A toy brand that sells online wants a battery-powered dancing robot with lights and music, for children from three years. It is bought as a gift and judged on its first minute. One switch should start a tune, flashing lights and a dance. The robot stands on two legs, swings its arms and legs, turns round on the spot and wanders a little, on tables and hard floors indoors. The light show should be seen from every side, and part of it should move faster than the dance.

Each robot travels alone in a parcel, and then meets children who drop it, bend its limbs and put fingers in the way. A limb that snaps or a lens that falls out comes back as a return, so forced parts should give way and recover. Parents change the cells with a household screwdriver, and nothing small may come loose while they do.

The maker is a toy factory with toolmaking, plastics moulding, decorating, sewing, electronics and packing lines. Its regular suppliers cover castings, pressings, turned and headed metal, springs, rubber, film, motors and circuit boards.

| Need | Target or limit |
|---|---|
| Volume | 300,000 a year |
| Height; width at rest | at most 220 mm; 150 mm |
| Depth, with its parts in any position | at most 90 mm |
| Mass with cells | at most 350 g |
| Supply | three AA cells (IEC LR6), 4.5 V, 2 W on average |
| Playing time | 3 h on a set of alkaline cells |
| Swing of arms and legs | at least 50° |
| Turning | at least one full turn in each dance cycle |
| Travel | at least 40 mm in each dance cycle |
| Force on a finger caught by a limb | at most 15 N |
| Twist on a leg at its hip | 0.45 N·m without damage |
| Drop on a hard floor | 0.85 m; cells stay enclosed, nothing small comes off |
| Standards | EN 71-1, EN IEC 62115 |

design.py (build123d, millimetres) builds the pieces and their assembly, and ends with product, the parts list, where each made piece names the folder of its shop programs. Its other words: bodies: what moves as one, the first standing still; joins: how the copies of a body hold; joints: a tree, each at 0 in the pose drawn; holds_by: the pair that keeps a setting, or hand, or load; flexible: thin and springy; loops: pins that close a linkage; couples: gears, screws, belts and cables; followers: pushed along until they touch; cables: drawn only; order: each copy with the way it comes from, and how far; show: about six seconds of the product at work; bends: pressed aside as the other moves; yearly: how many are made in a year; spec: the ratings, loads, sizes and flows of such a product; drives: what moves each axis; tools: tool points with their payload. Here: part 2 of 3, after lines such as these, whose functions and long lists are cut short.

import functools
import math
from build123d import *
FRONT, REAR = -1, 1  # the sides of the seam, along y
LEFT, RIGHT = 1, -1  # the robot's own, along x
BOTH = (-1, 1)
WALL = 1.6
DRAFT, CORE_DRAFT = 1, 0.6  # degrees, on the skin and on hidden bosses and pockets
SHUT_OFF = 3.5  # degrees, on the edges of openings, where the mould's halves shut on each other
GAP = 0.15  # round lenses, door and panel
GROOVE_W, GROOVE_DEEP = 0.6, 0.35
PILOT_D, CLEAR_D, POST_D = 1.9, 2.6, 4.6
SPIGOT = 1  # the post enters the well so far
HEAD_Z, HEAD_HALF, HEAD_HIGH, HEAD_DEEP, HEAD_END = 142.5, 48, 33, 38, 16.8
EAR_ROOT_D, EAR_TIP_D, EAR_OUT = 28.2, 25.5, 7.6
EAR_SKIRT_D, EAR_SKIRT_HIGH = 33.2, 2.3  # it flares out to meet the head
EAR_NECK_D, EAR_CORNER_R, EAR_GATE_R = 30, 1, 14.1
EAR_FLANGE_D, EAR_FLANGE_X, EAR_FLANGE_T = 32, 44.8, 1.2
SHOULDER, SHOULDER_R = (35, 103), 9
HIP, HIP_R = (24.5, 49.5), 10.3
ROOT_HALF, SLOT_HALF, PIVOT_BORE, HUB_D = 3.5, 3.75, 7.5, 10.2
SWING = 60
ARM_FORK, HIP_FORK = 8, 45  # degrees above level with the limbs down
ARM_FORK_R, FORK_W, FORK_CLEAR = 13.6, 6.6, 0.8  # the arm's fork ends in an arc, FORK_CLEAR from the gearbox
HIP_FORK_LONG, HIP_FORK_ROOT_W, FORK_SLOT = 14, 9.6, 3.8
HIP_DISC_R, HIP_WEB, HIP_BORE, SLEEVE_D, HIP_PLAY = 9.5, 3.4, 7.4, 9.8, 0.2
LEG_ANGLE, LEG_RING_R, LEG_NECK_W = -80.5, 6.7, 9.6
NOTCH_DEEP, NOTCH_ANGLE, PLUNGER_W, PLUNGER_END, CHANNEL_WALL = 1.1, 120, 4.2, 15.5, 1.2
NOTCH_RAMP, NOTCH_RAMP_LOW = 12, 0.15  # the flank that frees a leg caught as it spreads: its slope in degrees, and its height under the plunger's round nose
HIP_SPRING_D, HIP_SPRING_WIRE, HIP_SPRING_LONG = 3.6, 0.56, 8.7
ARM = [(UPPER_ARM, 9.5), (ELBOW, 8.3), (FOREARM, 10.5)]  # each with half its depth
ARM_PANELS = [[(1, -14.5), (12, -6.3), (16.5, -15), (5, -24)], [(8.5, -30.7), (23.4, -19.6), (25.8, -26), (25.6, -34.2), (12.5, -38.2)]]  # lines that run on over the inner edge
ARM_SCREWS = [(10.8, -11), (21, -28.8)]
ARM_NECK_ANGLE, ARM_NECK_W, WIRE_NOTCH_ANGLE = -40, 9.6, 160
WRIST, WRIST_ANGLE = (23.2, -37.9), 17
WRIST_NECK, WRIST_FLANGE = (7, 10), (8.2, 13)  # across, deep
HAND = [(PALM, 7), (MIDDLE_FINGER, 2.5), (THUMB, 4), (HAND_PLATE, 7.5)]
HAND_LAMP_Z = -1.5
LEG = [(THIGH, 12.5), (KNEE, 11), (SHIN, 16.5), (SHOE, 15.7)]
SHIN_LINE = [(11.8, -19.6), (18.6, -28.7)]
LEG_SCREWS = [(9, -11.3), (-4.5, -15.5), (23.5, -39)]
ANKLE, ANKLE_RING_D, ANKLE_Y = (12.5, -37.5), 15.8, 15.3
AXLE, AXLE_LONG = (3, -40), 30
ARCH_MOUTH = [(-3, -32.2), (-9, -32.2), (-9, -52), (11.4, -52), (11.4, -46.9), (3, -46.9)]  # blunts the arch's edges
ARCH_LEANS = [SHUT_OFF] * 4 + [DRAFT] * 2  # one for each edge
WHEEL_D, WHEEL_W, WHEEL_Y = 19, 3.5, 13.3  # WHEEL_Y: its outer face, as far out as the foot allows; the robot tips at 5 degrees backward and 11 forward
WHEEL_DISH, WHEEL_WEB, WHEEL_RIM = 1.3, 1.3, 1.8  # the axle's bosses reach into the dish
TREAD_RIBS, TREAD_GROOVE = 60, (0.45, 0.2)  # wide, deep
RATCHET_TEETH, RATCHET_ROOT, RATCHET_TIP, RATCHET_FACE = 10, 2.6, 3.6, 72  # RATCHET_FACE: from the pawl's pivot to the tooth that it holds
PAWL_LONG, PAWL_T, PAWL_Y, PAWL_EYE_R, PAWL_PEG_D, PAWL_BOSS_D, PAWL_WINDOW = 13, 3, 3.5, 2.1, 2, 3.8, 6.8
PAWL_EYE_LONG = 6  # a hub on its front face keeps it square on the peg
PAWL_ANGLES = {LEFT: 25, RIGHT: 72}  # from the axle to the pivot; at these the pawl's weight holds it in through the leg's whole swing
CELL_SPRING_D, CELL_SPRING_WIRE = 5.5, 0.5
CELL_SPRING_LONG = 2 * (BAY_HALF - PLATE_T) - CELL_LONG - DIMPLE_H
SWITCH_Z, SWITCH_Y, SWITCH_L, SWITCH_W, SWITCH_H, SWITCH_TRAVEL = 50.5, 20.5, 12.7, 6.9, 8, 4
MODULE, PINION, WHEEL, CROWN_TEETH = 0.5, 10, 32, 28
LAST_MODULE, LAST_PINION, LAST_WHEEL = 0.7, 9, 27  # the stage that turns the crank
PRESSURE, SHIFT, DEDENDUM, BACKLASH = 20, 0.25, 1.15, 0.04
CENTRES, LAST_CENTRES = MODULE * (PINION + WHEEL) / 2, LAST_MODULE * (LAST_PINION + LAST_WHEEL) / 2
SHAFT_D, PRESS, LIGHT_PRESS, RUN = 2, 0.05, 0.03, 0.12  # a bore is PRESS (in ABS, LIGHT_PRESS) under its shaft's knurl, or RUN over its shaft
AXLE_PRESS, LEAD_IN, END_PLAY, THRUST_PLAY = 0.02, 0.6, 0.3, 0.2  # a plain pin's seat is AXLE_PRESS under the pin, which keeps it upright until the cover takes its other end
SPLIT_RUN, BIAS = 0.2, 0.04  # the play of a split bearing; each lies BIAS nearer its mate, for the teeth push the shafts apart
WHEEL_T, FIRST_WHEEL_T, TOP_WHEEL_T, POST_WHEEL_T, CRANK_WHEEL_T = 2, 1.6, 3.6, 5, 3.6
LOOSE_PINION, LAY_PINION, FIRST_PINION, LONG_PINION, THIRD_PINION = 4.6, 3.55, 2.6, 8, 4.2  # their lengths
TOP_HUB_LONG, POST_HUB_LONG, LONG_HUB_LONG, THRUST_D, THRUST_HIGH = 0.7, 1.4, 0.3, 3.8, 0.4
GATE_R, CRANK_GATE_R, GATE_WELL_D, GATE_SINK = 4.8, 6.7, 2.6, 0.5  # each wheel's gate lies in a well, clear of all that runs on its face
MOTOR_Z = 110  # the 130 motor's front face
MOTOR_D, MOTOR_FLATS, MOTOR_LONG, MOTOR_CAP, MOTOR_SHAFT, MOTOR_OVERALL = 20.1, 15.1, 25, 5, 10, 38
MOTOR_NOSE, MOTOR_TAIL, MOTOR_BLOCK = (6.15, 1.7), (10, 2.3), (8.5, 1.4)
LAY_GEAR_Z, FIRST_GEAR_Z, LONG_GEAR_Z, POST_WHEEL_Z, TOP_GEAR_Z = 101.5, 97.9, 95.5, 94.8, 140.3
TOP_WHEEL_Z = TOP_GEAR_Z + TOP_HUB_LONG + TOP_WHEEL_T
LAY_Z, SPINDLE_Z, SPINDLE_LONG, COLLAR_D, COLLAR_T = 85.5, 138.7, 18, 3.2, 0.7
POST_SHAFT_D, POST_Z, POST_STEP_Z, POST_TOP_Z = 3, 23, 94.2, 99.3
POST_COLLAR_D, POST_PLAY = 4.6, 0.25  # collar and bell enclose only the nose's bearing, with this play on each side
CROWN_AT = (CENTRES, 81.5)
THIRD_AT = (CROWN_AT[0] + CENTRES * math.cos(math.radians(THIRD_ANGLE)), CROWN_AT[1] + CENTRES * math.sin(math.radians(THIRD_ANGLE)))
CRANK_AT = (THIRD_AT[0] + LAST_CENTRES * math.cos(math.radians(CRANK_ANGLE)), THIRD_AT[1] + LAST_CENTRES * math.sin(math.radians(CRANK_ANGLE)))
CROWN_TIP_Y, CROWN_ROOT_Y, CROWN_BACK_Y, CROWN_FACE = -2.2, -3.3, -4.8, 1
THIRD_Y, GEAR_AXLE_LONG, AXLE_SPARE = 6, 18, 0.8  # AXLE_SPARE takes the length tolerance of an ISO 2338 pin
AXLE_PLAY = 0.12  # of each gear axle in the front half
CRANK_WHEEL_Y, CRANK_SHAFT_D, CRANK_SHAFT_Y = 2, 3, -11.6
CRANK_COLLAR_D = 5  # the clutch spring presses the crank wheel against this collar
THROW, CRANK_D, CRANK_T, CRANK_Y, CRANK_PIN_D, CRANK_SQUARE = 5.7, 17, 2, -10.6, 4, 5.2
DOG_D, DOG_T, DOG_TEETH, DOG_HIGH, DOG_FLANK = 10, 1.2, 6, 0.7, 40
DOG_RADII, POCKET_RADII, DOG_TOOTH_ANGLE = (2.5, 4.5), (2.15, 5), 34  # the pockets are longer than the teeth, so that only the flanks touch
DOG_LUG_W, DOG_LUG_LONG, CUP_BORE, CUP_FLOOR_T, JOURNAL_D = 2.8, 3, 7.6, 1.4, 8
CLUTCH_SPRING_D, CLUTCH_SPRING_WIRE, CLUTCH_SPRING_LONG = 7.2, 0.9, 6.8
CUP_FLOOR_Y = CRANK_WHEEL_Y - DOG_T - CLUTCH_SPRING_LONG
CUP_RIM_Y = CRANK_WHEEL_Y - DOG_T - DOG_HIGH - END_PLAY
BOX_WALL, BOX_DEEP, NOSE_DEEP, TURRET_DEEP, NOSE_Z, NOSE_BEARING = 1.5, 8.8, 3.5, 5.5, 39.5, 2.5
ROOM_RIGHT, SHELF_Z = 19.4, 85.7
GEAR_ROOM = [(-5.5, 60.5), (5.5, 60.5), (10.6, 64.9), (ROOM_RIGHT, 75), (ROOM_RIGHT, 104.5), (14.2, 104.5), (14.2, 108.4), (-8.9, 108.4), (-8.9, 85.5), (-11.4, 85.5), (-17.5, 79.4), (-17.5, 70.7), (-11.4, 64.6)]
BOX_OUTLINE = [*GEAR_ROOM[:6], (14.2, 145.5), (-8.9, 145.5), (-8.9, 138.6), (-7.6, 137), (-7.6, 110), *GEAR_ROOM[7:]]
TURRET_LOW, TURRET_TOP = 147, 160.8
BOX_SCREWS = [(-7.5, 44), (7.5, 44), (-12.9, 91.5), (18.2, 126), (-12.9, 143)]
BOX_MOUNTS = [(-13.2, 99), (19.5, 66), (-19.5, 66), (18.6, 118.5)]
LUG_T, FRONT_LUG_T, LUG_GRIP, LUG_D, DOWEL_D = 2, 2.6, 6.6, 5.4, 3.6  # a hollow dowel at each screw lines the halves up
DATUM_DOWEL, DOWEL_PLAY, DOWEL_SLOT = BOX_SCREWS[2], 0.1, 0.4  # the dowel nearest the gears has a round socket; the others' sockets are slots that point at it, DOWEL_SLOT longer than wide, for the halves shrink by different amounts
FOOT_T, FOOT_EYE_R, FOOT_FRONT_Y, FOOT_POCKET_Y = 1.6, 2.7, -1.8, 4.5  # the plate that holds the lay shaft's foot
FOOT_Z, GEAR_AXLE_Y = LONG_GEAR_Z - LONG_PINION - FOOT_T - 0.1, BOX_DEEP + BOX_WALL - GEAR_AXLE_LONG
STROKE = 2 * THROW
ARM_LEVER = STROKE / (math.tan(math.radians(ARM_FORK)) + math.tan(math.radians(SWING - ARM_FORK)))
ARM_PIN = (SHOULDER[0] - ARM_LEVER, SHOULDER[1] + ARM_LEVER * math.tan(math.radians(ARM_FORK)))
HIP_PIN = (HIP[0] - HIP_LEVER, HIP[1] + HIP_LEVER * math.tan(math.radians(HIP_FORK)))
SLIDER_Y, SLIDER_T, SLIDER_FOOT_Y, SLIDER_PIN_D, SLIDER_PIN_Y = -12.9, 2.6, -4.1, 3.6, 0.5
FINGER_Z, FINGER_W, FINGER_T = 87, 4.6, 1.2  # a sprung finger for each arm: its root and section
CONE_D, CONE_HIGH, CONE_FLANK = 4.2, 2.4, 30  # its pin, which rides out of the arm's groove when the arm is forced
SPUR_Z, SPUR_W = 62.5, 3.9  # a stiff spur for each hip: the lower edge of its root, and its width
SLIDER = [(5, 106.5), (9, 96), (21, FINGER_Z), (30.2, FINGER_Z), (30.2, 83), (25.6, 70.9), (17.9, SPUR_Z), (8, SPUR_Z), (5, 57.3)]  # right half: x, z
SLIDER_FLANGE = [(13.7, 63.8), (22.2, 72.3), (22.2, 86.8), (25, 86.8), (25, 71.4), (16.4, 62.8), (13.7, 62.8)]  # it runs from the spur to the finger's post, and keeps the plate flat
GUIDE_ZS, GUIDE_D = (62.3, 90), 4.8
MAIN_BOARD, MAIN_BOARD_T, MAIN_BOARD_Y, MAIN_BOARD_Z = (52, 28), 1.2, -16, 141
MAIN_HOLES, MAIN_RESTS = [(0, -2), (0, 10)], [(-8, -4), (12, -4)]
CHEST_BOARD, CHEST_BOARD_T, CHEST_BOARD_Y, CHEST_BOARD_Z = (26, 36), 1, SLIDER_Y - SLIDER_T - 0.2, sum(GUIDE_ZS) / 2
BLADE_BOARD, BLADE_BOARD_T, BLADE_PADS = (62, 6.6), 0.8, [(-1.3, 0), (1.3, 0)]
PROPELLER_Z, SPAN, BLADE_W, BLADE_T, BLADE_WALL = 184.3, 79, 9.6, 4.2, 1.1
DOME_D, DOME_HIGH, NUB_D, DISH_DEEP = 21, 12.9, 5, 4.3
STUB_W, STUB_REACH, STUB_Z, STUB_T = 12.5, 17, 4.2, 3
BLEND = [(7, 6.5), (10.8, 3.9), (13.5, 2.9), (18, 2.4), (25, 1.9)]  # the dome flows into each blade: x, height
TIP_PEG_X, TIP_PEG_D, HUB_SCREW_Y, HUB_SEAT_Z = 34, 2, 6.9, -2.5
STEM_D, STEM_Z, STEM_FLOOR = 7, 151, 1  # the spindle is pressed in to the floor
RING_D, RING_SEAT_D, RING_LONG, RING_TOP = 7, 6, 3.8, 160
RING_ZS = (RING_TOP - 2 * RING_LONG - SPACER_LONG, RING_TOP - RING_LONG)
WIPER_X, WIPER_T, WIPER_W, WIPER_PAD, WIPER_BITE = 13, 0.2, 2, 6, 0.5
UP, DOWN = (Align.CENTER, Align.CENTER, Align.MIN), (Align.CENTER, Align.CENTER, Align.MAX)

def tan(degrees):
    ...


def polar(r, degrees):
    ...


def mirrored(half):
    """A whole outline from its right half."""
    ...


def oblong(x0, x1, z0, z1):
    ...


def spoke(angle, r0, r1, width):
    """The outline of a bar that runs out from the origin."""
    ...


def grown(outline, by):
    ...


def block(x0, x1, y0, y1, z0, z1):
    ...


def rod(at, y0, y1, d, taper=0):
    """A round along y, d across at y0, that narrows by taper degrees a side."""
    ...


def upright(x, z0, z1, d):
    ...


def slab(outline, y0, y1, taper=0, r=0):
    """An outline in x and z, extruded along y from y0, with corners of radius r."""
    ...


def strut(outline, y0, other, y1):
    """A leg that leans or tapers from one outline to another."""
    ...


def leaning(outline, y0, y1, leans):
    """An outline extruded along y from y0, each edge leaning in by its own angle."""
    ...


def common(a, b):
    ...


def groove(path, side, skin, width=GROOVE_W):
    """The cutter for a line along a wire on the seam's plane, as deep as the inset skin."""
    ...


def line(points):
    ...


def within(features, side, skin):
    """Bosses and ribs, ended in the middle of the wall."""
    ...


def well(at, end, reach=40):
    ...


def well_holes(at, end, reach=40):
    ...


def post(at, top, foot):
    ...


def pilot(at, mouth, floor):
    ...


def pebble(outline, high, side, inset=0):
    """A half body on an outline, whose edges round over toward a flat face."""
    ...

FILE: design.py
def make_ear_cap():
    """The shells' edges lie in the groove between its skirt and its flange."""
    neck, skirt, root, tip, back = EAR_NECK_D / 2, EAR_SKIRT_D / 2, EAR_ROOT_D / 2, EAR_TIP_D / 2, EAR_FLANGE_X - HEAD_HALF
    with BuildPart() as cap:
        with BuildSketch(Plane.XZ) as section:
            with BuildLine():
                inside = (0, EAR_OUT - WALL), (tip - 1.3, EAR_OUT - WALL - 0.4), (root - WALL, EAR_SKIRT_HIGH - 0.6), (neck - WALL, 0), (neck - WALL + 0.1, back)
                groove_walls = (EAR_FLANGE_D / 2, back + EAR_FLANGE_T - 0.1), (neck, back + EAR_FLANGE_T), (neck, 0.05), (skirt, 0.2)
                Polyline(*inside, (EAR_FLANGE_D / 2, back), *groove_walls, (skirt, 0.8), (root, EAR_SKIRT_HIGH), (tip, EAR_OUT - 1))
                RadiusArc((tip, EAR_OUT - 1), (tip - 0.9, EAR_OUT - 0.3), -1)
                Polyline((tip - 0.9, EAR_OUT - 0.3), (tip - 5, EAR_OUT), (0, EAR_OUT), (0, EAR_OUT - WALL))
            make_face()
            fillet(section.vertices().sort_by_distance(inside[1])[0], EAR_CORNER_R)
        revolve(axis=Axis.Z)
        add(gate_well(back, 1, EAR_GATE_R), mode=Mode.SUBTRACT)  # keeps the gate's vestige off the shells' ribs
    return cap.part


# ---- Arms and legs, drawn for the +x side about their pivots

ORIGIN = (0, 0)
AT_WRIST = Pos(WRIST[0], 0, WRIST[1]) * Rot(0, -WRIST_ANGLE, 0)


@functools.cache
def arm_body(side, inset=0):
    upper, *lower = [pebble(outline, high, side, inset) for outline, high in ARM]
    past, high = -side * 0.4 * bool(inset), side * (ROOT_HALF - inset * 0.85)
    root = rod(ORIGIN, past, high, 2 * (SHOULDER_R - inset * 0.85), DRAFT)
    neck = slab(spoke(ARM_NECK_ANGLE, 4, 14, ARM_NECK_W - inset * 1.7), past, high, DRAFT)
    return upper.cut(rod(ORIGIN, -side, side * 20, 2 * (SHOULDER_R + 0.4 + inset), -DRAFT)).fuse(*lower, root, neck)


def arm_openings(side):
    """The wrist, and in the rear half the notch for the lamp's leads."""
    wide, deep = WRIST_NECK
    cuts = [AT_WRIST * slab(oblong(-wide / 2 - 0.05, wide / 2 + 0.05, -4, 2.8), side * (deep / 2 + 0.1), -side, -SHUT_OFF)]
    return cuts + [slab(spoke(WIRE_NOTCH_ANGLE, 6.5, 11, 2.6), 2, -1, -SHUT_OFF)] * (side == REAR)


def arm_fork():
    """The lever that points inward from the arm's root."""
    return slab(spoke(180 - ARM_FORK, 4.5, ARM_FORK_R + 1, FORK_W), 0, -ROOT_HALF, DRAFT).intersect(rod(ORIGIN, 0, -ROOT_HALF, 2 * ARM_FORK_R, DRAFT))


def arm_groove():
    """A V in the lever's face, for the slider's cone."""
    ends = []
    for y in (-ROOT_HALF, SLIDER_FOOT_Y + CONE_HIGH + END_PLAY):
        half = CONE_D / 2 - (y - SLIDER_FOOT_Y) * tan(CONE_FLANK) + 0.1
        ends += [spoke(180 - ARM_FORK, ARM_LEVER - half - 0.2, 20, 2 * half), y]
    return strut(*ends)


@functools.cache
def arm_half(side):
    with BuildPart() as half:
        add(arm_body(side))
        add([groove(line(panel), side, arm_body(side, GROOVE_DEEP)) for panel in ARM_PANELS], mode=Mode.SUBTRACT)
        add(arm_body(side, WALL), mode=Mode.SUBTRACT)
        add(arm_openings(side), mode=Mode.SUBTRACT)
        add(rod(ORIGIN, 0, side * (ROOT_HALF - 0.5), HUB_D, -CORE_DRAFT))
        if side == FRONT:
            add(arm_fork())
            add(arm_groove(), mode=Mode.SUBTRACT)
            add(within([post(at, SPIGOT, -15) for at in ARM_SCREWS], side, arm_body(side, WALL / 2)))
            add([pilot(at, SPIGOT, -7.5) for at in ARM_SCREWS], mode=Mode.SUBTRACT)
        else:
            add(within([well(at, 0, 15) for at in ARM_SCREWS], side, arm_body(side, WALL / 2)))
            add([hole for at in ARM_SCREWS for hole in well_holes(at, 0, 15)], mode=Mode.SUBTRACT)
        add(rod(ORIGIN, side * ROOT_HALF, 0, PIVOT_BORE, -CORE_DRAFT), mode=Mode.SUBTRACT)
    return half.part


def other_side(part):
    with BuildPart() as other:
        add(part)
        mirror(about=Plane.YZ, mode=Mode.REPLACE)
    return other.part


def make_left_arm_front():
    return arm_half(FRONT)


def make_left_arm_rear():
    return arm_half(REAR)


def make_right_arm_front():
    return other_side(arm_half(FRONT))


def make_right_arm_rear():
    return other_side(arm_half(REAR))


def lamp_pocket():
    """A seat for the lamp, and a slot that cores the palm out."""
    seat = Solid.make_cone(1.93, 2, 7, Plane((0, 0, HAND_LAMP_Z - 1.5)))
    point = Solid.make_cone(1.55, 1.65, 6, Plane((0, 0, HAND_LAMP_Z - 6)))
    slots = [Solid.extrude_taper(-Face.make_rect(wide, deep, Plane((x, 0, 5))), (0, 0, -long), CORE_DRAFT) for x, wide, deep, long in ((0.7, 3.4, 7.8, 11.5), (1.65, 1.4, 7.7, 15.7))]
    return seat.fuse(point, *slots)


def make_hand():
    with BuildPart() as hand:
        for side in BOTH:
            add([slab(outline, 0, side * high, 2, 0.6) for outline, high in HAND])
            add(slab(oblong(-WRIST_NECK[0] / 2, WRIST_NECK[0] / 2, -1, 2.5), 0, side * WRIST_NECK[1] / 2, DRAFT))
            add(slab(oblong(-WRIST_FLANGE[0] / 2, WRIST_FLANGE[0] / 2, 2, 3.3), 0, side * WRIST_FLANGE[1] / 2, CORE_DRAFT))
        add(lamp_pocket(), mode=Mode.SUBTRACT)
    return hand.part


@functools.cache
def leg_body(side, inset=0):
    thigh, knee, shin, shoe = [pebble(outline, high, side, inset) for outline, high in LEG]
    body = thigh.fuse(knee, shin, shoe).cut(rod(ORIGIN, -side, side * 20, 2 * (HIP_R + 0.5 + inset), -DRAFT))
    return body.cut(rod(ANKLE, side * (ANKLE_Y - inset), side * 20, ANKLE_RING_D + 2 * inset, -5))


def leg_openings(side):
    """The wheel arch, and the channel for the hip's plunger and spring."""
    arch = rod(AXLE, -side, side * (WHEEL_Y + 0.6), WHEEL_D + 1.6, DRAFT).fuse(leaning(ARCH_MOUTH, -side, side * (WHEEL_Y + 0.6), ARCH_LEANS))
    return [arch, slab(spoke(LEG_ANGLE, 8, PLUNGER_END + HIP_SPRING_LONG, PLUNGER_W + HIP_PLAY), -side, side * (HIP_WEB / 2 + HIP_PLAY))]


def leg_ring(side):
    """It lies beside the hip piece's web and turns on its sleeve; two cheeks under its neck guide the plunger."""
    low, high, wall = side * (HIP_WEB / 2 + HIP_PLAY), side * ROOT_HALF, HIP_R + 0.5 + WALL / 2
    neck = slab(spoke(LEG_ANGLE, 0, 13, LEG_NECK_W), low, high).fuse(rod(ORIGIN, low, high, 2 * LEG_RING_R))
    cheeks = slab(spoke(LEG_ANGLE, 7, 13, LEG_NECK_W), 0, low).cut(rod(ORIGIN, -side, high, 2 * (HIP_DISC_R + END_PLAY)))
    return common(neck.fuse(cheeks), rod(ORIGIN, 0, high, 2 * wall)).cut(rod(ORIGIN, 0, high, SLEEVE_D + HIP_PLAY))


def channel_ribs(side):
    """Two walls, an end wall and a rib under the spring; ties fill the corners toward the screws' bosses."""
    wide, start, end = PLUNGER_W + HIP_PLAY, HIP_R + 1.2, PLUNGER_END + HIP_SPRING_LONG
    walls = slab(spoke(LEG_ANGLE, start, end + CHANNEL_WALL, wide + 2 * CHANNEL_WALL), 0, side * 20, -CORE_DRAFT)
    hollow = slab(spoke(LEG_ANGLE, start - 1, end, wide), side * HIP_WEB / 2, side * 20, CORE_DRAFT)
    ribs = [walls.cut(hollow), slab(spoke(LEG_ANGLE, start, end + 0.5, 1), 0, side * 20, -CORE_DRAFT)]
    for at in LEG_SCREWS[:2]:
        local = Vector(at).rotate(Axis.Z, -LEG_ANGLE)
        tie = oblong(local.X - 1.5, local.X + 1.5, math.copysign(wide / 2 + 0.6, local.Y), local.Y)
        ribs.append(slab([tuple(Vector(p).rotate(Axis.Z, LEG_ANGLE))[:2] for p in tie], 0, side * 20, -CORE_DRAFT))
    return ribs


def funnel(at, mouth, way, d, deep=LEAD_IN):
    """The lead-in of a hole along y."""
    return rod(at, mouth, mouth + way * (deep + 0.1), d + 2 * deep, 45)


def well_notches(grow=0):
    # The wells of the thigh's screws open to the sides, so that no feather edge is left
    return [slab(grown(oblong(x, x + math.copysign(8, x), z - 2, z + 2), grow), 4.5 - grow, 20, -DRAFT) for x, z in LEG_SCREWS[:2]]


@functools.cache
def bare_leg(side):
    mouth, floor = side * (WHEEL_Y - WHEEL_DISH + THRUST_PLAY), side * (AXLE_LONG + AXLE_SPARE) / 2
    with BuildPart() as half:
        add(leg_body(side))
        add(groove(line(SHIN_LINE), side, leg_body(side, GROOVE_DEEP)), mode=Mode.SUBTRACT)
        add(leg_body(side, WALL), mode=Mode.SUBTRACT)
        add(rod(ANKLE, side * (ANKLE_Y - 0.2), side * (ANKLE_Y + 0.6), ANKLE_RING_D - 2, 20))
        add(Solid.make_sphere(5, Plane((ANKLE[0], side * (ANKLE_Y - 2.6), ANKLE[1]), z_dir=(0, side, 0))).cut(rod(ANKLE, 0, side * ANKLE_Y, 12)))
        inside = [rod(AXLE, 0, side * 20, WHEEL_D + 3.8, -CORE_DRAFT).cut(rod(AXLE, 0, side * 20, WHEEL_D + 1.4, DRAFT)), *channel_ribs(side)]
        inside += [post(at, SPIGOT, -20) if side == FRONT else well(at, 0, 20) for at in LEG_SCREWS]
        add([within(inside, side, leg_body(side, WALL / 2)), leg_ring(side)])
        add(leg_openings(side), mode=Mode.SUBTRACT)
        add(post(AXLE, mouth, side * (ANKLE_Y - 0.3)))
        seat = SHAFT_D - AXLE_PRESS if side == FRONT else SHAFT_D + 0.05  # the axle is pressed to the floor of the front half
        add([rod(AXLE, 0, floor, seat), funnel(AXLE, mouth, side, seat)], mode=Mode.SUBTRACT)
        if side == FRONT:
            add([pilot(at, SPIGOT, -deep) for at, deep in zip(LEG_SCREWS, (7.5, 7.5, 12))], mode=Mode.SUBTRACT)
        else:
            add([*well_notches(), *[hole for at in LEG_SCREWS for hole in well_holes(at, 0, 20)]], mode=Mode.SUBTRACT)
    return half.part


def pawl_pivot(s):
    """As the leg is drawn: the right one's is mirrored."""
    x, z = polar(PAWL_LONG, PAWL_ANGLES[s])
    return AXLE[0] + s * x, AXLE[1] + z


def leg_half(side, s):
    at, angle, on_axle = pawl_pivot(s), 90 + s * (PAWL_ANGLES[s] - 90), Pos(AXLE[0], 0, AXLE[1])
    face = PAWL_Y + THRUST_PLAY if side == REAR else PAWL_Y - PAWL_EYE_LONG - THRUST_PLAY
    with BuildPart() as half:
        add(bare_leg(side))
        tie = on_axle * slab(spoke(angle, WHEEL_D / 2 + 1.3, PAWL_LONG, 2.6), face, side * 20, -CORE_DRAFT)
        add(within([rod(at, face, side * 20, PAWL_BOSS_D, -CORE_DRAFT), tie], side, leg_body(side, WALL / 2)))
        add(on_axle * slab(spoke(angle, WHEEL_D / 2 - 1, PAWL_LONG, PAWL_WINDOW), -side, face, CORE_DRAFT), mode=Mode.SUBTRACT)  # a window in the arch limits the pawl's lift
        if side == FRONT:  # the pawl's peg and its socket
            add(rod(at, face, PAWL_Y + 2, PAWL_PEG_D, CORE_DRAFT))
        else:
            add([rod(at, face, face + 5, PAWL_PEG_D - 0.05, CORE_DRAFT), funnel(at, face, 1, PAWL_PEG_D - 0.05, 0.4)], mode=Mode.SUBTRACT)
    return half.part


def make_left_leg_front():
    return leg_half(FRONT, LEFT)


def make_left_leg_rear():
    return leg_half(REAR, LEFT)


def make_right_leg_front():
    return other_side(leg_half(FRONT, RIGHT))


def make_right_leg_rear():
    return other_side(leg_half(REAR, RIGHT))


def make_hip_piece():
    """The same on both faces, so that it serves both hips. Its rim leaves the leg's neck room for the whole swing, either way."""
    root, tip = spoke(180 - HIP_FORK, 5, 6, HIP_FORK_ROOT_W), spoke(180 - HIP_FORK, 5, HIP_FORK_LONG, FORK_W)
    floor = HIP_DISC_R - NOTCH_DEEP
    radii = [floor + k / 10 for k in range(2, 13)]  # the ramp runs out past the rim
    ramp = [polar(r, LEG_ANGLE - math.degrees(math.log(r / (floor + NOTCH_RAMP_LOW)) / tan(NOTCH_RAMP))) for r in radii]
    notch = [polar(floor, LEG_ANGLE), *ramp, *spoke(LEG_ANGLE, 0, floor + 2, 4 * tan(NOTCH_ANGLE / 2))[1:3]]
    with BuildPart() as piece:
        for side in BOTH:
            web, high = side * HIP_WEB / 2, side * ROOT_HALF
            add([rod(ORIGIN, 0, high, 2 * HIP_DISC_R, CORE_DRAFT), slab([root[0], *tip[1:3], root[3]], 0, high, DRAFT, 0.8)])
            add([rod(ORIGIN, web, high, 2 * (LEG_RING_R + HIP_PLAY)), *[slab(spoke(LEG_ANGLE + k * SWING, 0, 11, LEG_NECK_W + 2 * HIP_PLAY), web, high) for k in (-1, 0, 1)]], mode=Mode.SUBTRACT)
            add(slab(spoke(180 - HIP_FORK, LEG_RING_R - 0.3, 20, FORK_SLOT), 0, high, -CORE_DRAFT, 0.6), mode=Mode.SUBTRACT)
            add([rod(ORIGIN, 0, high - side * 0.3, SLEEVE_D, CORE_DRAFT), rod(ORIGIN, high - side * 0.3, high, SLEEVE_D - 0.1, 30)])
            add([rod(ORIGIN, 0, high, HIP_BORE, -CORE_DRAFT), slab(notch, 0, high)], mode=Mode.SUBTRACT)
    return piece.part


def make_hip_plunger():
    """Along z from its nose's corner. One flank lies on the notch's steep one, the round nose on its ramp, and a spigot holds the spring."""
    half, long = PLUNGER_W / 2, PLUNGER_END - HIP_DISC_R + NOTCH_DEEP
    with BuildPart() as plunger:
        with BuildSketch(Plane.XZ) as outline:
            Polygon((0, 0), (half, half / tan(NOTCH_ANGLE / 2)), (half, long), (-half, long), (-half, half / tan(NOTCH_ANGLE / 2)), align=None)
            fillet(outline.vertices().sort_by(Axis.Y)[0], 1.2)
        extrude(amount=HIP_WEB / 2, both=True)
        with Locations((0, 0, long)):
            Cone(HIP_SPRING_D / 2 - HIP_SPRING_WIRE - 0.05, 0.8, 2.5, align=UP)
    return plunger.part


def make_hip_spring():
    return coil(HIP_SPRING_D, HIP_SPRING_WIRE, HIP_SPRING_LONG)


def make_wheel():
    r, rim, inner, end, step = WHEEL_D / 2, WHEEL_D / 2 - WHEEL_RIM, WHEEL_DISH + WHEEL_WEB, WHEEL_Y - 0.1, 360 / RATCHET_TEETH
    flutes = [polar(radius, k * step) for k in range(RATCHET_TEETH) for radius in (RATCHET_ROOT, RATCHET_TIP)]
    with BuildPart() as wheel:
        with BuildSketch(Plane.XZ) as section:
            Polygon((0, WHEEL_DISH), (rim - 0.1, WHEEL_DISH), (rim, 0), (r, 0), (r, WHEEL_W), (rim, WHEEL_W), (rim - 0.1, inner), (0, inner), align=None)
            fillet(section.vertices().group_by(Axis.X)[-1], 0.5)
        revolve(axis=Axis.Z)
        with PolarLocations(r, TREAD_RIBS, 180 / TREAD_RIBS):
            Box(2 * TREAD_GROOVE[1], TREAD_GROOVE[0], WHEEL_W, align=UP, mode=Mode.SUBTRACT)
        for z in (inner, end):
            with BuildSketch(Plane.XY.offset(z)):
                Polygon(*grown(flutes, (end - z) * tan(CORE_DRAFT)), align=None)
        loft(ruled=True)
        add(bore(SHAFT_D + 0.2, WHEEL_DISH, end), mode=Mode.SUBTRACT)
    return wheel.part


def make_pawl():
    """About its pivot, with the wheel's axle at -x. The tooth's face draws its tip in."""
    tip = [polar(r, RATCHET_FACE - 3) for r in (RATCHET_ROOT + 0.15, RATCHET_TIP + 0.5)]
    finger = [(PAWL_LONG - 0.8, -PAWL_EYE_R + 0.4), (PAWL_LONG, PAWL_EYE_R - 0.1), (4, 4), *tip[::-1], (3.2, 2.4)]
    with BuildPart() as pawl:
        with BuildSketch():
            Polygon(*[(x - PAWL_LONG, y) for x, y in finger], align=None)
            Circle(PAWL_EYE_R)
        extrude(amount=PAWL_T)
        with Locations((0, 0, PAWL_T)):
            Cone(PAWL_EYE_R - 0.05, PAWL_EYE_R - 0.1, PAWL_EYE_LONG - PAWL_T, align=UP)
        add(bore(PAWL_PEG_D + 0.15, 0, PAWL_EYE_LONG), mode=Mode.SUBTRACT)
    return pawl.part


# ---- Gear train


def involute(degrees):
    return tan(degrees) - math.radians(degrees)


def tooth_form(teeth):
    """Module, pitch radius and shift: pinions are shifted out and wheels in."""
    module = LAST_MODULE if teeth in (LAST_PINION, LAST_WHEEL) else MODULE
    return module, module * teeth / 2, SHIFT if teeth in (PINION, LAST_PINION) else -SHIFT


def half_tooth(teeth, r):
    """Half the angle that a tooth takes at radius r."""
    module, pitch, shift = tooth_form(teeth)
    base = pitch * math.cos(math.radians(PRESSURE))
    thick = module * (math.pi / 2 + 2 * shift * tan(PRESSURE)) - BACKLASH
    return math.degrees(thick / (2 * pitch) + involute(PRESSURE) - involute(math.degrees(math.acos(min(base / r, 1)))))


@functools.cache
def toothed(teeth):
    """The outline of a spur gear, with a tooth on +x and a full round in each root."""
    module, pitch, shift = tooth_form(teeth)
    root, tip = pitch + module * (shift - DEDENDUM), pitch + module * (shift + 1)
    start, step = max(pitch * math.cos(math.radians(PRESSURE)), root + 0.45 * module), 360 / teeth
    edges = []
    for k in range(teeth):
        up, down = ([polar(r, k * step + s * half_tooth(teeth, r)) for r in (start, (start + tip) / 2, tip)] for s in BOTH)
        hollow = down[0], polar(root, (k + 0.5) * step), polar(start, (k + 1) * step - half_tooth(teeth, start))
        edges += [Edge.make_three_point_arc(*up), Edge.make_line(up[2], down[2]), Edge.make_three_point_arc(*down[::-1]), Edge.make_three_point_arc(*hollow)]
    return Face(Wire(edges))


def bore(d, z0, z1):
    """A through bore with a lead-in at each end."""
    with BuildPart() as cutter:
        with BuildSketch(Plane.XZ):
            Polygon((0, z0), (d / 2 + 0.3, z0), (d / 2, z0 + 0.3), (d / 2, z1 - 0.3), (d / 2 + 0.3, z1), (0, z1), align=None)
        revolve(axis=Axis.Z)
    return cutter.part


def gate_well(z, way, r=GATE_R):
    """Sunk from the face at z, upward (1) or downward (-1)."""
    return Solid.make_cone(GATE_WELL_D / 2, GATE_WELL_D / 2 - 0.2, GATE_SINK, Plane((r, 0, z), z_dir=(0, 0, way)))


def coring(inner, outer, z, deep):
    """A ring-shaped hollow that leaves a web between hub and rim."""
    with BuildPart() as cutter:
        with BuildSketch(Plane.XZ):
            Polygon((inner, z), (inner + 0.15, z + deep), (outer - 0.15, z + deep), (outer, z), align=None)
        revolve(axis=Axis.Z)
    return cutter.part


def make_pinion():
    """It is pressed flush with its shaft's end."""
    with BuildPart() as gear:
        extrude(toothed(PINION), LOOSE_PINION, dir=(0, 0, 1))
        add(bore(SHAFT_D - PRESS, 0, LOOSE_PINION), mode=Mode.SUBTRACT)
    return gear.part


def compound(thick, teeth, long, d, hub=0):
    with BuildPart() as gear:
        extrude(toothed(WHEEL), thick, dir=(0, 0, 1))
        extrude(toothed(teeth), long, dir=(0, 0, -1))
        if hub:
            Cylinder(THRUST_D / 2, thick + hub, align=UP)
        add([bore(d, -long, thick + hub), gate_well(thick, -1)], mode=Mode.SUBTRACT)
    return gear.part


def make_lay_gear():
    return compound(WHEEL_T, PINION, LAY_PINION, SHAFT_D - PRESS)


def make_compound_gear():
    return compound(FIRST_WHEEL_T, PINION, FIRST_PINION, SHAFT_D + RUN)


def make_long_gear():
    return compound(WHEEL_T, PINION, LONG_PINION, SHAFT_D + RUN, LONG_HUB_LONG)


def make_third_gear():
    return compound(WHEEL_T, LAST_PINION, THIRD_PINION, SHAFT_D + RUN)


def make_propeller_wheel():
    """Its hub carries the propeller's weight."""
    with BuildPart() as gear:
        extrude(toothed(WHEEL), TOP_WHEEL_T, dir=(0, 0, -1))
        add(coring(THRUST_D / 2 + 0.5, 5.9, -TOP_WHEEL_T, TOP_WHEEL_T - WHEEL_T), mode=Mode.SUBTRACT)
        with Locations((0, 0, -TOP_WHEEL_T)):
            Cylinder(THRUST_D / 2, TOP_HUB_LONG, align=DOWN)
        add([bore(SHAFT_D - PRESS, -TOP_WHEEL_T - TOP_HUB_LONG, 0), gate_well(0, -1)], mode=Mode.SUBTRACT)
    return gear.part

def make_post_wheel():
    """A lip in its bore lands on the post's step, and the first gear runs on the ring above it."""
    hub, low, lip = POST_SHAFT_D / 2 + 1.5, -POST_WHEEL_T - POST_HUB_LONG, POST_STEP_Z - POST_WHEEL_Z
    with BuildPart() as gear:
        extrude(toothed(WHEEL), POST_WHEEL_T, dir=(0, 0, -1))
        add(coring(hub + 0.1, 5.9, -POST_WHEEL_T, POST_WHEEL_T - WHEEL_T), mode=Mode.SUBTRACT)
        with BuildSketch(Plane.XZ):
            Polygon((0, low), (hub - 0.1, low), (hub, -POST_WHEEL_T), (hub, 0), (THRUST_D / 2 + 0.4, 0), (THRUST_D / 2, THRUST_HIGH), (0, THRUST_HIGH), align=None)
        revolve(axis=Axis.Z)
        with BuildSketch(Plane.XZ):
            r, pilot_r = (POST_SHAFT_D - PRESS) / 2, (SHAFT_D + SPLIT_RUN) / 2
            Polygon((0, low), (r + 0.3, low), (r, low + 0.3), (r, lip), (pilot_r, lip), (pilot_r, THRUST_HIGH), (0, THRUST_HIGH), align=None)
        revolve(axis=Axis.Z, mode=Mode.SUBTRACT)
        add(gate_well(0, -1), mode=Mode.SUBTRACT)
    return gear.part


def crown_tooth():
    """At each radius the crown meets the pinion like a rack, with a flank that leans more further out."""
    sections, pitch = [], MODULE * CROWN_TEETH / 2
    for r in (pitch, pitch + CROWN_FACE):
        rolls = r * PINION / CROWN_TEETH
        lean = math.tan(math.acos(MODULE * PINION / 2 * math.cos(math.radians(PRESSURE)) / rolls))
        half = math.pi * r / CROWN_TEETH - math.radians(half_tooth(PINION, rolls)) * rolls - BACKLASH
        tip, root = (min(half - (rolls + y) * lean, 0.11 * r) for y in (CROWN_TIP_Y, CROWN_ROOT_Y))
        sections.append(Wire.make_polygon([(r, -root, CROWN_ROOT_Y), (r, root, CROWN_ROOT_Y), (r, tip, CROWN_TIP_Y), (r, -tip, CROWN_TIP_Y)]))
    return Solid.make_loft(sections, ruled=True)


def make_crown_gear():
    with BuildPart() as gear:
        with Locations((0, 0, CROWN_BACK_Y)):
            Cylinder(MODULE * CROWN_TEETH / 2 + CROWN_FACE + 0.1, CROWN_ROOT_Y - CROWN_BACK_Y, align=UP)
        with PolarLocations(0, CROWN_TEETH):
            add(crown_tooth())
        with Locations((0, 0, CROWN_ROOT_Y)):
            Cone(3.3, 3.2, THIRD_Y - 2 - CROWN_ROOT_Y, align=UP)
        extrude(Pos(0, 0, THIRD_Y - 2) * toothed(PINION), 2 + WHEEL_T, dir=(0, 0, 1))
        add([bore(SHAFT_D + RUN, CROWN_BACK_Y, THIRD_Y + WHEEL_T), gate_well(CROWN_BACK_Y, 1)], mode=Mode.SUBTRACT)
    return gear.part


def dog_tooth(radii, play=0):
    """A clutch tooth along +x. It widens with the radius, so that its flanks bear all along as they lift the dog."""
    sections, high = [], DOG_HIGH + play
    for r in radii:
        root = r * tan(DOG_TOOTH_ANGLE / 2) + play
        tip = root - high * tan(DOG_FLANK) * r / (sum(DOG_RADII) / 2)
        sections.append(Wire.make_polygon([(r, -root, 0), (r, root, 0), (r, tip, high), (r, -tip, high)]))
    return Solid.make_loft(sections, ruled=True)


def make_crank_wheel():
    with BuildPart() as gear:
        extrude(toothed(LAST_WHEEL), CRANK_WHEEL_T, dir=(0, 0, 1))
        with PolarLocations(0, DOG_TEETH):
            add(dog_tooth(POCKET_RADII, 0.05), mode=Mode.SUBTRACT)
        add([coring(3.2, 6.8, CRANK_WHEEL_T, -1.3), gate_well(0, 1, CRANK_GATE_R)], mode=Mode.SUBTRACT)
        add(bore(CRANK_SHAFT_D + RUN, 0, CRANK_WHEEL_T), mode=Mode.SUBTRACT)
    return gear.part


def make_clutch_dog():
    half, end = DOG_LUG_W / 2, -DOG_T - DOG_LUG_LONG
    with BuildPart() as dog:
        with BuildSketch(Plane.XZ):  # four lugs with pointed ends, which find the cup's slots
            Polygon((-half, -DOG_T), (half, -DOG_T), (half, end + LEAD_IN), (half - LEAD_IN, end), (LEAD_IN - half, end), (-half, end + LEAD_IN), align=None)
        lugs = extrude(amount=DOG_D, both=True, mode=Mode.PRIVATE)
        with PolarLocations(0, 2, angular_range=180):
            add(lugs)
        Cylinder(DOG_D / 2, -end, align=DOWN, mode=Mode.INTERSECT)
        Cylinder(CUP_BORE / 2, -end, align=DOWN, mode=Mode.SUBTRACT)
        Cylinder(DOG_D / 2, DOG_T, align=DOWN)
        with PolarLocations(0, DOG_TEETH):
            add(dog_tooth(DOG_RADII))
        Hole(CRANK_SHAFT_D / 2 + 0.1)
    return dog.part


def make_clutch_cup():
    """Along z as it lies along y. The shaft is pressed to the floor of its bore, which sets the spring; its journal ends in a square for the crank."""
    r, back, journal, seat = DOG_D / 2, CUP_FLOOR_Y - CUP_FLOOR_T, JOURNAL_D / 2, (CRANK_SHAFT_D - PRESS) / 2
    with BuildPart() as cup:
        with BuildSketch(Plane.XZ):
            Polygon((0, CRANK_Y), (journal - 0.3, CRANK_Y), (journal, CRANK_Y + 0.3), (journal, back), (r, back), (r - 0.08, CUP_RIM_Y), (CUP_BORE / 2, CUP_RIM_Y), (CUP_BORE / 2 - 0.08, CUP_FLOOR_Y), (0, CUP_FLOOR_Y), align=None)
        revolve(axis=Axis.Z)
        with Locations((0, 0, CRANK_Y)):
            Box(CRANK_SQUARE, CRANK_SQUARE, CRANK_T, align=DOWN)
        chamfer(cup.edges().group_by(Axis.Z)[0], 0.3)
        with BuildSketch(Plane.XY.offset(CUP_RIM_Y)):  # slots for the dog's lugs; the lifted dog clears their floors and the rim by END_PLAY
            with PolarLocations(0, 2, angular_range=180):
                Rectangle(DOG_D + 1, DOG_LUG_W + 0.3)
        extrude(amount=-DOG_LUG_LONG, mode=Mode.SUBTRACT)
        with BuildSketch(Plane.XZ):
            Polygon((0, CRANK_SHAFT_Y), (seat, CRANK_SHAFT_Y), (seat, CUP_FLOOR_Y - 0.4), (seat + 0.4, CUP_FLOOR_Y), (0, CUP_FLOOR_Y), align=None)
        revolve(axis=Axis.Z, mode=Mode.SUBTRACT)
    return cup.part


def make_crank():
    """Along z as it lies along y; its pin stands at -y. It is pressed on the cup's square, down to the journal's end."""
    with BuildPart() as crank:
        with Locations((0, 0, CRANK_Y)):
            Cylinder(CRANK_D / 2, CRANK_T, align=DOWN)
            Box(CRANK_SQUARE - PRESS, CRANK_SQUARE - PRESS, CRANK_T, align=DOWN, mode=Mode.SUBTRACT)
        with Locations((0, -THROW, CRANK_Y - CRANK_T)):
            Cylinder(CRANK_PIN_D / 2, SLIDER_T + 0.1, align=DOWN)
        chamfer(crank.edges().group_by(Axis.Z)[0], 0.3)
        with Locations((0, -THROW, CRANK_Y)):
            Cylinder(0.8, CRANK_T + 1, align=DOWN, mode=Mode.SUBTRACT)
    return crank.part


def collared(d, long, collar_d, collar_z, tip_d=0, step_z=0):
    """The profile of a headed shaft with one collar, and a thinner end from step_z on."""
    r, tip, collar = d / 2, (tip_d or d) / 2, collar_d / 2
    rise = [(0, 0), (r - 0.25, 0), (r, 0.25), (r, collar_z), (collar, collar_z), (collar, collar_z + COLLAR_T)]
    rise += [(r, collar_z + COLLAR_T), (r, step_z), (tip, step_z)] if step_z else [(tip, collar_z + COLLAR_T)]
    return [*rise, (tip, long - 0.25), (tip - 0.25, long), (0, long)]


CRANK_SHAFT = collared(CRANK_SHAFT_D, BOX_DEEP + 1.3 - CRANK_SHAFT_Y, CRANK_COLLAR_D, CRANK_WHEEL_Y + CRANK_WHEEL_T - CRANK_SHAFT_Y, SHAFT_D)
LAY_SHAFT = collared(SHAFT_D, TOP_GEAR_Z + LOOSE_PINION - LAY_Z, COLLAR_D, LAY_GEAR_Z + WHEEL_T - LAY_Z)  # the lay gear is pressed up to the collar
SPINDLE = collared(SHAFT_D, SPINDLE_LONG, COLLAR_D, TOP_WHEEL_Z - SPINDLE_Z)  # and so is the propeller wheel
POST = collared(POST_SHAFT_D, POST_TOP_Z - POST_Z, POST_COLLAR_D, NOSE_Z + NOSE_BEARING + POST_PLAY - POST_Z, SHAFT_D, POST_STEP_Z - POST_Z)


def shaft(profile):
    with BuildPart() as part:
        with BuildSketch(Plane.XZ):
            Polygon(*profile, align=None)
        revolve(axis=Axis.Z)
    return part.part


def make_crank_shaft():
    return shaft(CRANK_SHAFT)


def make_lay_shaft():
    return shaft(LAY_SHAFT)


def make_spindle():
    return shaft(SPINDLE)


def make_post():
    return shaft(POST)


def pin(d, long):
    with BuildPart() as part:
        Cylinder(d / 2, long, align=UP)
        chamfer(part.edges().filter_by(GeomType.CIRCLE), 0.2)
    return part.part


def make_gear_axle():
    return pin(SHAFT_D, GEAR_AXLE_LONG)


def make_wheel_axle():
    return pin(SHAFT_D, AXLE_LONG)


def make_foot_bearing():
    """A closed eye for the lay shaft's foot. It is threaded on the shaft, and goes with it into a pocket of the rear half."""
    with BuildPart() as plate:
        with BuildSketch() as flat:
            Polygon(*oblong(-FOOT_EYE_R - 0.1, ROOM_RIGHT - CENTRES - 0.15, FOOT_FRONT_Y, BOX_DEEP - 0.05), align=None)
            chamfer(flat.vertices(), LEAD_IN)
            Circle(FOOT_EYE_R)
        extrude(amount=FOOT_T)
        with Locations((-BIAS, 0)):
            add(bore(SHAFT_D + SPLIT_RUN, 0, FOOT_T), mode=Mode.SUBTRACT)
    return plate.part


def coil(d, wire, long):
    with BuildPart() as spring:
        Cylinder(d / 2, long, align=UP)
        Hole(d / 2 - wire)
    return spring.part


def make_clutch_spring():
    return coil(CLUTCH_SPRING_D, CLUTCH_SPRING_WIRE, CLUTCH_SPRING_LONG)


def make_cell_spring():
    return coil(CELL_SPRING_D, CELL_SPRING_WIRE, CELL_SPRING_LONG)


# ---- Gearbox and slider

MOTOR_TOP = MOTOR_Z + MOTOR_LONG
WIPER_Y = WIPER_BITE - RING_D / 2
WIPERS = [(s * WIPER_X, z + RING_LONG / 2) for s, z in zip(BOTH, RING_ZS)]


def box_body(side, inset=0):
    """The gearbox's outside: gear case, motor case, nose and the turret for the slip rings."""
    out, past, flat = BOX_WALL - inset, -side * bool(inset), MOTOR_FLATS / 2 + 0.1
    parts = [(BOX_OUTLINE, BOX_DEEP), (oblong(0.2 - flat, flat, MOTOR_Z, MOTOR_TOP + 0.1), MOTOR_D / 2 + 0.1)]
    parts += [(oblong(-NOSE_DEEP, NOSE_DEEP, NOSE_Z + BOX_WALL, 62), NOSE_DEEP), (oblong(-TURRET_DEEP, TURRET_DEEP, 143, TURRET_TOP), TURRET_DEEP)]
    solids = [slab(grown(outline, out), past, side * (deep + out), CORE_DRAFT) for outline, deep in parts]
    return solids[0].fuse(*solids[1:])


def box_openings(side):
    """Cuts through the outer wall, from the seam: post, stem, motor terminals, wipers."""
    cuts = [upright(BIAS, 15, 62, POST_SHAFT_D + SPLIT_RUN), upright(0, TURRET_TOP - 1, 200, STEM_D + 0.35)]
    cuts.append(slab(oblong(-13, -7, MOTOR_TOP - MOTOR_CAP - 0.2, MOTOR_TOP + 0.1), side * (MOTOR_BLOCK[0] / 2 + 0.3), -side, -SHUT_OFF))
    if side == FRONT:
        cuts += [slab(oblong(x / 3, x / 1.4, z - 2, z + 2), 1, WIPER_Y - 1.2, SHUT_OFF) for x, z in WIPERS]
    return cuts


def lug(at, side, high, reach=1.5):
    """An ear on the gearbox's wall, for a screw."""
    (x, z), r = at, LUG_D / 2
    ear = slab(oblong(x + math.copysign(r, x), x - math.copysign(r + reach, x), z - r, z + r), 0, side * high, CORE_DRAFT, 2)
    return ear.cut(box_body(side, BOX_WALL / 2))


def box_half(side):
    flat, deep = MOTOR_FLATS / 2 + 0.1, side * BOX_DEEP
    rooms = [(GEAR_ROOM, BOX_DEEP), (oblong(-flat, flat, MOTOR_Z - 0.1, MOTOR_TOP + 0.15), MOTOR_D / 2 + 0.1)]
    rooms += [(oblong(flat + 1.3, 14.2, MOTOR_Z + 1.5, TOP_GEAR_Z - 3.2), BOX_DEEP), (oblong(-7.4, flat - 0.5, MOTOR_TOP + 1.6, TOP_GEAR_Z - 1.7), BOX_DEEP)]
    rooms += [(oblong(-8.9, 14.2, TOP_GEAR_Z - THRUST_PLAY, TURRET_LOW - BOX_WALL), BOX_DEEP), (oblong(-TURRET_DEEP, TURRET_DEEP, TURRET_LOW, TURRET_TOP), TURRET_DEEP)]
    rooms += [(oblong(-NOSE_DEEP, NOSE_DEEP, NOSE_Z + NOSE_BEARING, 59), NOSE_DEEP)]
    with BuildPart() as half:
        add(box_body(side))
        add([slab(outline, 0, side * depth, CORE_DRAFT) for outline, depth in rooms], mode=Mode.SUBTRACT)
        add(slab(oblong(-9.5, 3.1, SHELF_Z, SHELF_Z + BOX_WALL), deep * 1.05, 0, CORE_DRAFT))  # the post's upper bearing
        add([lug(at, side, FRONT_LUG_T if side == FRONT else LUG_GRIP) for at in BOX_SCREWS])
        add([*box_openings(side), rod(SHOULDER, 0, side * 12, 2 * (ARM_FORK_R + FORK_CLEAR), -CORE_DRAFT)], mode=Mode.SUBTRACT)  # the wall is relieved for the left arm's fork
        bearings = [(BIAS, 84, 89, POST_SHAFT_D + SPLIT_RUN), (0, MOTOR_Z - 3, MOTOR_Z + 1, MOTOR_NOSE[0] + RUN), (0, MOTOR_TOP - 1, MOTOR_TOP + 2, MOTOR_TAIL[0] + 0.2)]
        bearings += [(BIAS, SPINDLE_Z - 1, TURRET_LOW + 1, SHAFT_D + SPLIT_RUN), (CENTRES - BIAS, 106, TOP_GEAR_Z + 1, SHAFT_D + SPLIT_RUN)]
        add([upright(*bearing) for bearing in bearings], mode=Mode.SUBTRACT)
    return half.part


def make_gearbox_rear():
    back, axles, boss = BOX_DEEP + 0.5, (CROWN_AT, THIRD_AT), THIRD_Y + WHEEL_T + END_PLAY
    left, low, top = CENTRES - FOOT_EYE_R - 0.2, FOOT_Z - 0.08, FOOT_Z + FOOT_T + 0.08
    with BuildPart() as half:
        add(box_half(REAR))
        add(slab(oblong(left - 1.2, ROOM_RIGHT + 0.5, low - 0.75, top + 1.2), FOOT_POCKET_Y, back, -CORE_DRAFT))  # the foot bearing's pocket
        add(slab(oblong(left, ROOM_RIGHT - 0.04, low, top), FOOT_POCKET_Y, BOX_DEEP, CORE_DRAFT), mode=Mode.SUBTRACT)
        add([rod(at, boss, back, 4.4) for at in axles])
        add([hole for at in axles for hole in (rod(at, 0, 12, SHAFT_D - AXLE_PRESS), funnel(at, boss, 1, SHAFT_D - AXLE_PRESS, 0.25))], mode=Mode.SUBTRACT)  # the axles are pressed in flush
        add(rod(THIRD_AT, GEAR_AXLE_Y + GEAR_AXLE_LONG, GEAR_AXLE_Y + GEAR_AXLE_LONG + 0.7, 3.4, 10))  # a cap stops this one; the cell bay stops the other
        boss = CRANK_WHEEL_Y + CRANK_WHEEL_T + COLLAR_T + THRUST_PLAY
        add(rod(CRANK_AT, boss, back, 4.6, -CORE_DRAFT))
        add([rod(CRANK_AT, 0, 12, SHAFT_D + RUN), funnel(CRANK_AT, boss, 1, SHAFT_D + RUN, 0.3)], mode=Mode.SUBTRACT)
        add([lug(at, REAR, LUG_T, 7 if at[1] < SHELF_Z else 1.5) for at in BOX_MOUNTS])
        add([rod(at, -1, 3, CLEAR_D) for at in BOX_MOUNTS], mode=Mode.SUBTRACT)
        add([piece for at in BOX_SCREWS for piece in (rod(at, 0, 0.4 - SPIGOT, DOWEL_D), rod(at, 0.4 - SPIGOT, -SPIGOT, DOWEL_D, 30))])
        for x, z in WIPERS:  # a post for each wiper, and a fork that keeps it on its ring
            fork = oblong(x * 0.58, x * 0.7, z - WIPER_W / 2 - 1.2, z + WIPER_W / 2 + 1.2)
            add([slab(oblong(x / 2.2, x, z - 1, z + 1), 0, 3.5, CORE_DRAFT), *[rod((x, z), 0, y, LUG_D, CORE_DRAFT) for y in (3.5, WIPER_Y)], *[slab(fork, 0, y, CORE_DRAFT) for y in (3.5, WIPER_Y - 1)]])
            add(block(x / 2, x * 0.75, WIPER_Y + 0.4, WIPER_Y - 2, z - WIPER_W / 2 - 0.1, z + WIPER_W / 2 + 0.1), mode=Mode.SUBTRACT)
        add([*[pilot(at, WIPER_Y, 3.5) for at in WIPERS], *[pilot(at, -SPIGOT, LUG_GRIP) for at in BOX_SCREWS]], mode=Mode.SUBTRACT)
        for s in BOTH:  # two ribs hold the switch in its pocket
            add(slab(oblong(-3, 3, SWITCH_Z + s * 1.7, SWITCH_Z + s * 3), NOSE_DEEP + 1, SWITCH_Y - SWITCH_H - GAP, CORE_DRAFT))
    return half.part


def make_gearbox_front():
    face, inner = -BOX_DEEP - BOX_WALL, -BOX_DEEP - 0.5
    guides, holes = [(0, z) for z in GUIDE_ZS], [(x, MAIN_BOARD_Z + z) for x, z in MAIN_HOLES]
    with BuildPart() as half:
        add(box_half(FRONT))
        for at, mouth, d, lead_in in ((CROWN_AT, CROWN_BACK_Y - 0.1, 4.6, LEAD_IN), (THIRD_AT, THIRD_Y - THIRD_PINION - 0.1, 4, 0.5)):
            add(rod(at, mouth, inner, d, -CORE_DRAFT))
            add([rod(at, GEAR_AXLE_Y - AXLE_SPARE, 3, SHAFT_D + AXLE_PLAY, -CORE_DRAFT), funnel(at, mouth, -1, SHAFT_D + AXLE_PLAY + 0.08, lead_in)], mode=Mode.SUBTRACT)
        mouth = CUP_FLOOR_Y - CUP_FLOOR_T - THRUST_PLAY  # the clutch cup's shoulder runs on this boss
        add(rod(CRANK_AT, mouth, inner, DOG_D + 1.4))
        add([rod(CRANK_AT, -5, -12, JOURNAL_D + SPLIT_RUN), funnel(CRANK_AT, mouth, -1, JOURNAL_D + SPLIT_RUN, 0.3)], mode=Mode.SUBTRACT)
        add(slab(oblong(ROOM_RIGHT - 1.5, ROOM_RIGHT + 0.5, FOOT_Z, FOOT_Z + FOOT_T), FOOT_FRONT_Y - 0.05, inner, -CORE_DRAFT))  # holds the foot bearing in its pocket
        for at in guides:  # the slider runs on these, under the chest board
            add([rod(at, face + 0.2, CHEST_BOARD_Y, GUIDE_D + 0.05, CORE_DRAFT), block(-4, 4, inner, SLIDER_Y + 0.1, at[1] - 0.7, at[1] + 0.7)])
        add([post(at, MAIN_BOARD_Y, face + 0.5 if at[1] < TURRET_LOW else -TURRET_DEEP - 1) for at in holes])
        add([rod((x, MAIN_BOARD_Z + z), MAIN_BOARD_Y, face + 0.5, 2.4, -CORE_DRAFT) for x, z in MAIN_RESTS])
        add([*[pilot(at, CHEST_BOARD_Y, inner - 0.2) for at in guides], *[pilot(at, MAIN_BOARD_Y, face if at[1] < TURRET_LOW else -TURRET_DEEP - BOX_WALL) for at in holes]], mode=Mode.SUBTRACT)
        for d, deep in ((CLEAR_D, FRONT_LUG_T), (DOWEL_D + DOWEL_PLAY, SPIGOT + 0.1)):  # the screws' holes and the dowels' sockets
            with BuildSketch(Plane.XZ):
                for x, z in BOX_SCREWS:
                    with Locations((x, z)):
                        if (x, z) == DATUM_DOWEL:
                            Circle(d / 2)
                        else:
                            SlotCenterToCenter(DOWEL_SLOT, d, math.degrees(math.atan2(z - DATUM_DOWEL[1], x - DATUM_DOWEL[0])))
            extrude(amount=deep, mode=Mode.SUBTRACT)
    return half.part


FINGER_ROOT_Z = FINGER_Z + (SLIDER_FOOT_Y - FINGER_T / 2 - SLIDER_Y) * tan(SHUT_OFF)  # the top of each finger's post leans


def spur_outlines(s):
    """The sections of a hip's spur, at the plate and at its pin."""
    x, top = s * HIP_PIN[0], SLIDER_FLANGE[0][1] - 0.2
    return oblong(x - SPUR_W / 2 - 0.1, x + SPUR_W / 2 + 0.1, SPUR_Z, top + 0.1), oblong(x - SPUR_W / 2, x + SPUR_W / 2, HIP_PIN[1] - SPUR_W / 2, top)


def make_slider():
    with BuildPart() as slider:
        add(slab(mirrored(SLIDER), SLIDER_Y, SLIDER_Y - SLIDER_T, r=0.8))
        with BuildSketch(Plane.XZ.offset(-SLIDER_Y)):
            with Locations((CRANK_AT[0], CRANK_AT[1] + THROW)):
                SlotCenterToCenter(STROKE + 0.6, CRANK_PIN_D + 0.2)
            with Locations(*[(0, z + THROW) for z in GUIDE_ZS]):
                SlotCenterToCenter(STROKE + 0.2, GUIDE_D + 0.2, rotation=90)
        extrude(amount=SLIDER_T, mode=Mode.SUBTRACT)
        for s in BOTH:
            x, z, half = s * ARM_PIN[0], ARM_PIN[1], FINGER_W / 2  # a finger on a post reaches up to each arm
            add(strut(oblong(x - half - 0.1, x + half + 0.1, FINGER_Z - 2.8, FINGER_Z), SLIDER_Y, oblong(x - half + 0.1, x + half - 0.1, FINGER_Z - 2.4, FINGER_ROOT_Z), SLIDER_FOOT_Y - FINGER_T / 2))
            with BuildSketch(Plane.XZ.offset(-SLIDER_FOOT_Y)):
                Polygon(*oblong(x - half, x + half, FINGER_Z - 2.3, z), align=None)
                with Locations((x, z)):
                    Circle(half)
            extrude(amount=FINGER_T)
            add(rod((x, z), SLIDER_FOOT_Y, SLIDER_FOOT_Y + CONE_HIGH, CONE_D, CONE_FLANK))
            root, tip = spur_outlines(s)  # a spur leans down to each hip
            add([strut(root, SLIDER_Y, tip, SLIDER_FOOT_Y), slab([(s * x, z) for x, z in SLIDER_FLANGE], SLIDER_Y, SLIDER_FOOT_Y, CORE_DRAFT)])
            add(rod((s * HIP_PIN[0], HIP_PIN[1]), SLIDER_FOOT_Y, SLIDER_PIN_Y, SLIDER_PIN_D, CORE_DRAFT))
        chamfer(slider.edges().group_by(Axis.Y)[-1], 0.4)
    return slider.part


# ---- Propeller and bell foot


def blade(side):
    """The upper or lower half of the two blades."""
    with BuildPart() as part:
        with BuildSketch():
            RectangleRounded(SPAN, BLADE_W, 3.5)
        extrude(amount=side * BLADE_T / 2)
        fillet(part.edges().group_by(Axis.Z)[-1 if side > 0 else 0], 1.2)
    return part.part


def dome(inset=0):
    r, ball, top = DOME_D / 2 - inset, DOME_D / 2 - 0.2 - inset, DOME_HIGH - inset
    with BuildPart() as part:
        with BuildSketch(Plane.XZ):
            with BuildLine():
                Polyline((0, top), (0, 0), (r, 0), (ball, top - ball))
                CenterArc((0, top - ball), ball, 0, 90)
            make_face()
        revolve(axis=Axis.Z)
    return part.part


def blend(s):
    with BuildPart() as part:
        for x, high in BLEND:
            with BuildSketch(Plane.YZ.offset(s * x)):
                with BuildLine():
                    half = BLADE_W / 2 - 0.35
                    Bezier((-half, 1), (-half + 0.1, (4 * high - 1) / 3), (half - 0.1, (4 * high - 1) / 3), (half, 1))
                    Line((half, 1), (-half, 1))
                make_face()
        loft()
    return part.part


def under_stubs():
    """The room below the stub wings."""
    return Solid.extrude_taper(-Face.make_rect(STUB_W, 2 * STUB_REACH + 4, Plane.XY.offset(STUB_Z)), (0, 0, -STUB_Z), -SHUT_OFF)


def make_propeller_top():
    inner = BLADE_T / 2 - BLADE_WALL
    with BuildPart() as top:
        add([blade(1), dome(), *[blend(s) for s in BOTH]])
        with Locations((0, 0, DOME_HIGH - 0.8)):
            Cone(NUB_D / 2, NUB_D / 2 - 1.3, 1.6, align=UP)
        with BuildSketch(Plane.XY.offset(STUB_Z)):
            RectangleRounded(STUB_W, 2 * STUB_REACH, 4.5)
        stubs = extrude(amount=STUB_T, mode=Mode.PRIVATE)
        add(stubs.fillet(2, stubs.edges().group_by(Axis.Z)[-1]))
        add(Solid.make_cone(DOME_D / 2 + 0.02, DOME_D / 2 + 0.1, STUB_Z).intersect(under_stubs()))  # draft under the stub wings
        add(dome(1.3), mode=Mode.SUBTRACT)
        with BuildSketch():
            RectangleRounded(SPAN - 2 * BLADE_WALL, BLADE_W - 2 * BLADE_WALL, 2.4)
        extrude(amount=inner, mode=Mode.SUBTRACT)
        for s in BOTH:  # screw posts
            foot = Plane((0, s * HUB_SCREW_Y, HUB_SEAT_Z + 1.2))
            web = Solid.extrude_taper(Face.make_rect(3.4, 4, Plane((0, s * (HUB_SCREW_Y + 2), 0))), (0, 0, 8), -CORE_DRAFT).intersect(dome(0.5))
            add([Solid.make_cone(2, 2.15, 14, foot).cut(block(-20, 20, -20, 20, 1, 20).cut(dome(0.6))), *web])
            add(Solid.make_cone(0.82, 0.74, 7.5, foot), mode=Mode.SUBTRACT)
        with Locations(*[(s * TIP_PEG_X, 0, inner + 0.2) for s in BOTH]):  # pegs that locate the tips
            Cylinder(TIP_PEG_D / 2, 3.2, align=DOWN)
        with Locations(*[(s * (BLADE_BOARD[0] / 2 - 1), 0, inner + 0.2) for s in BOTH]):  # pads that hold the lamp strip down
            Box(1.2, 4, 2 * inner + 0.15 - BLADE_BOARD_T, align=DOWN)
    return top.part


def keel(reach, top, low, half):
    return Solid.make_loft([Wire.make_rect(2 * reach, 2 * half, Plane((0, 0, top))), Wire.make_rect(16, 2 * half - 0.2, Plane((0, 0, low)))], ruled=True)
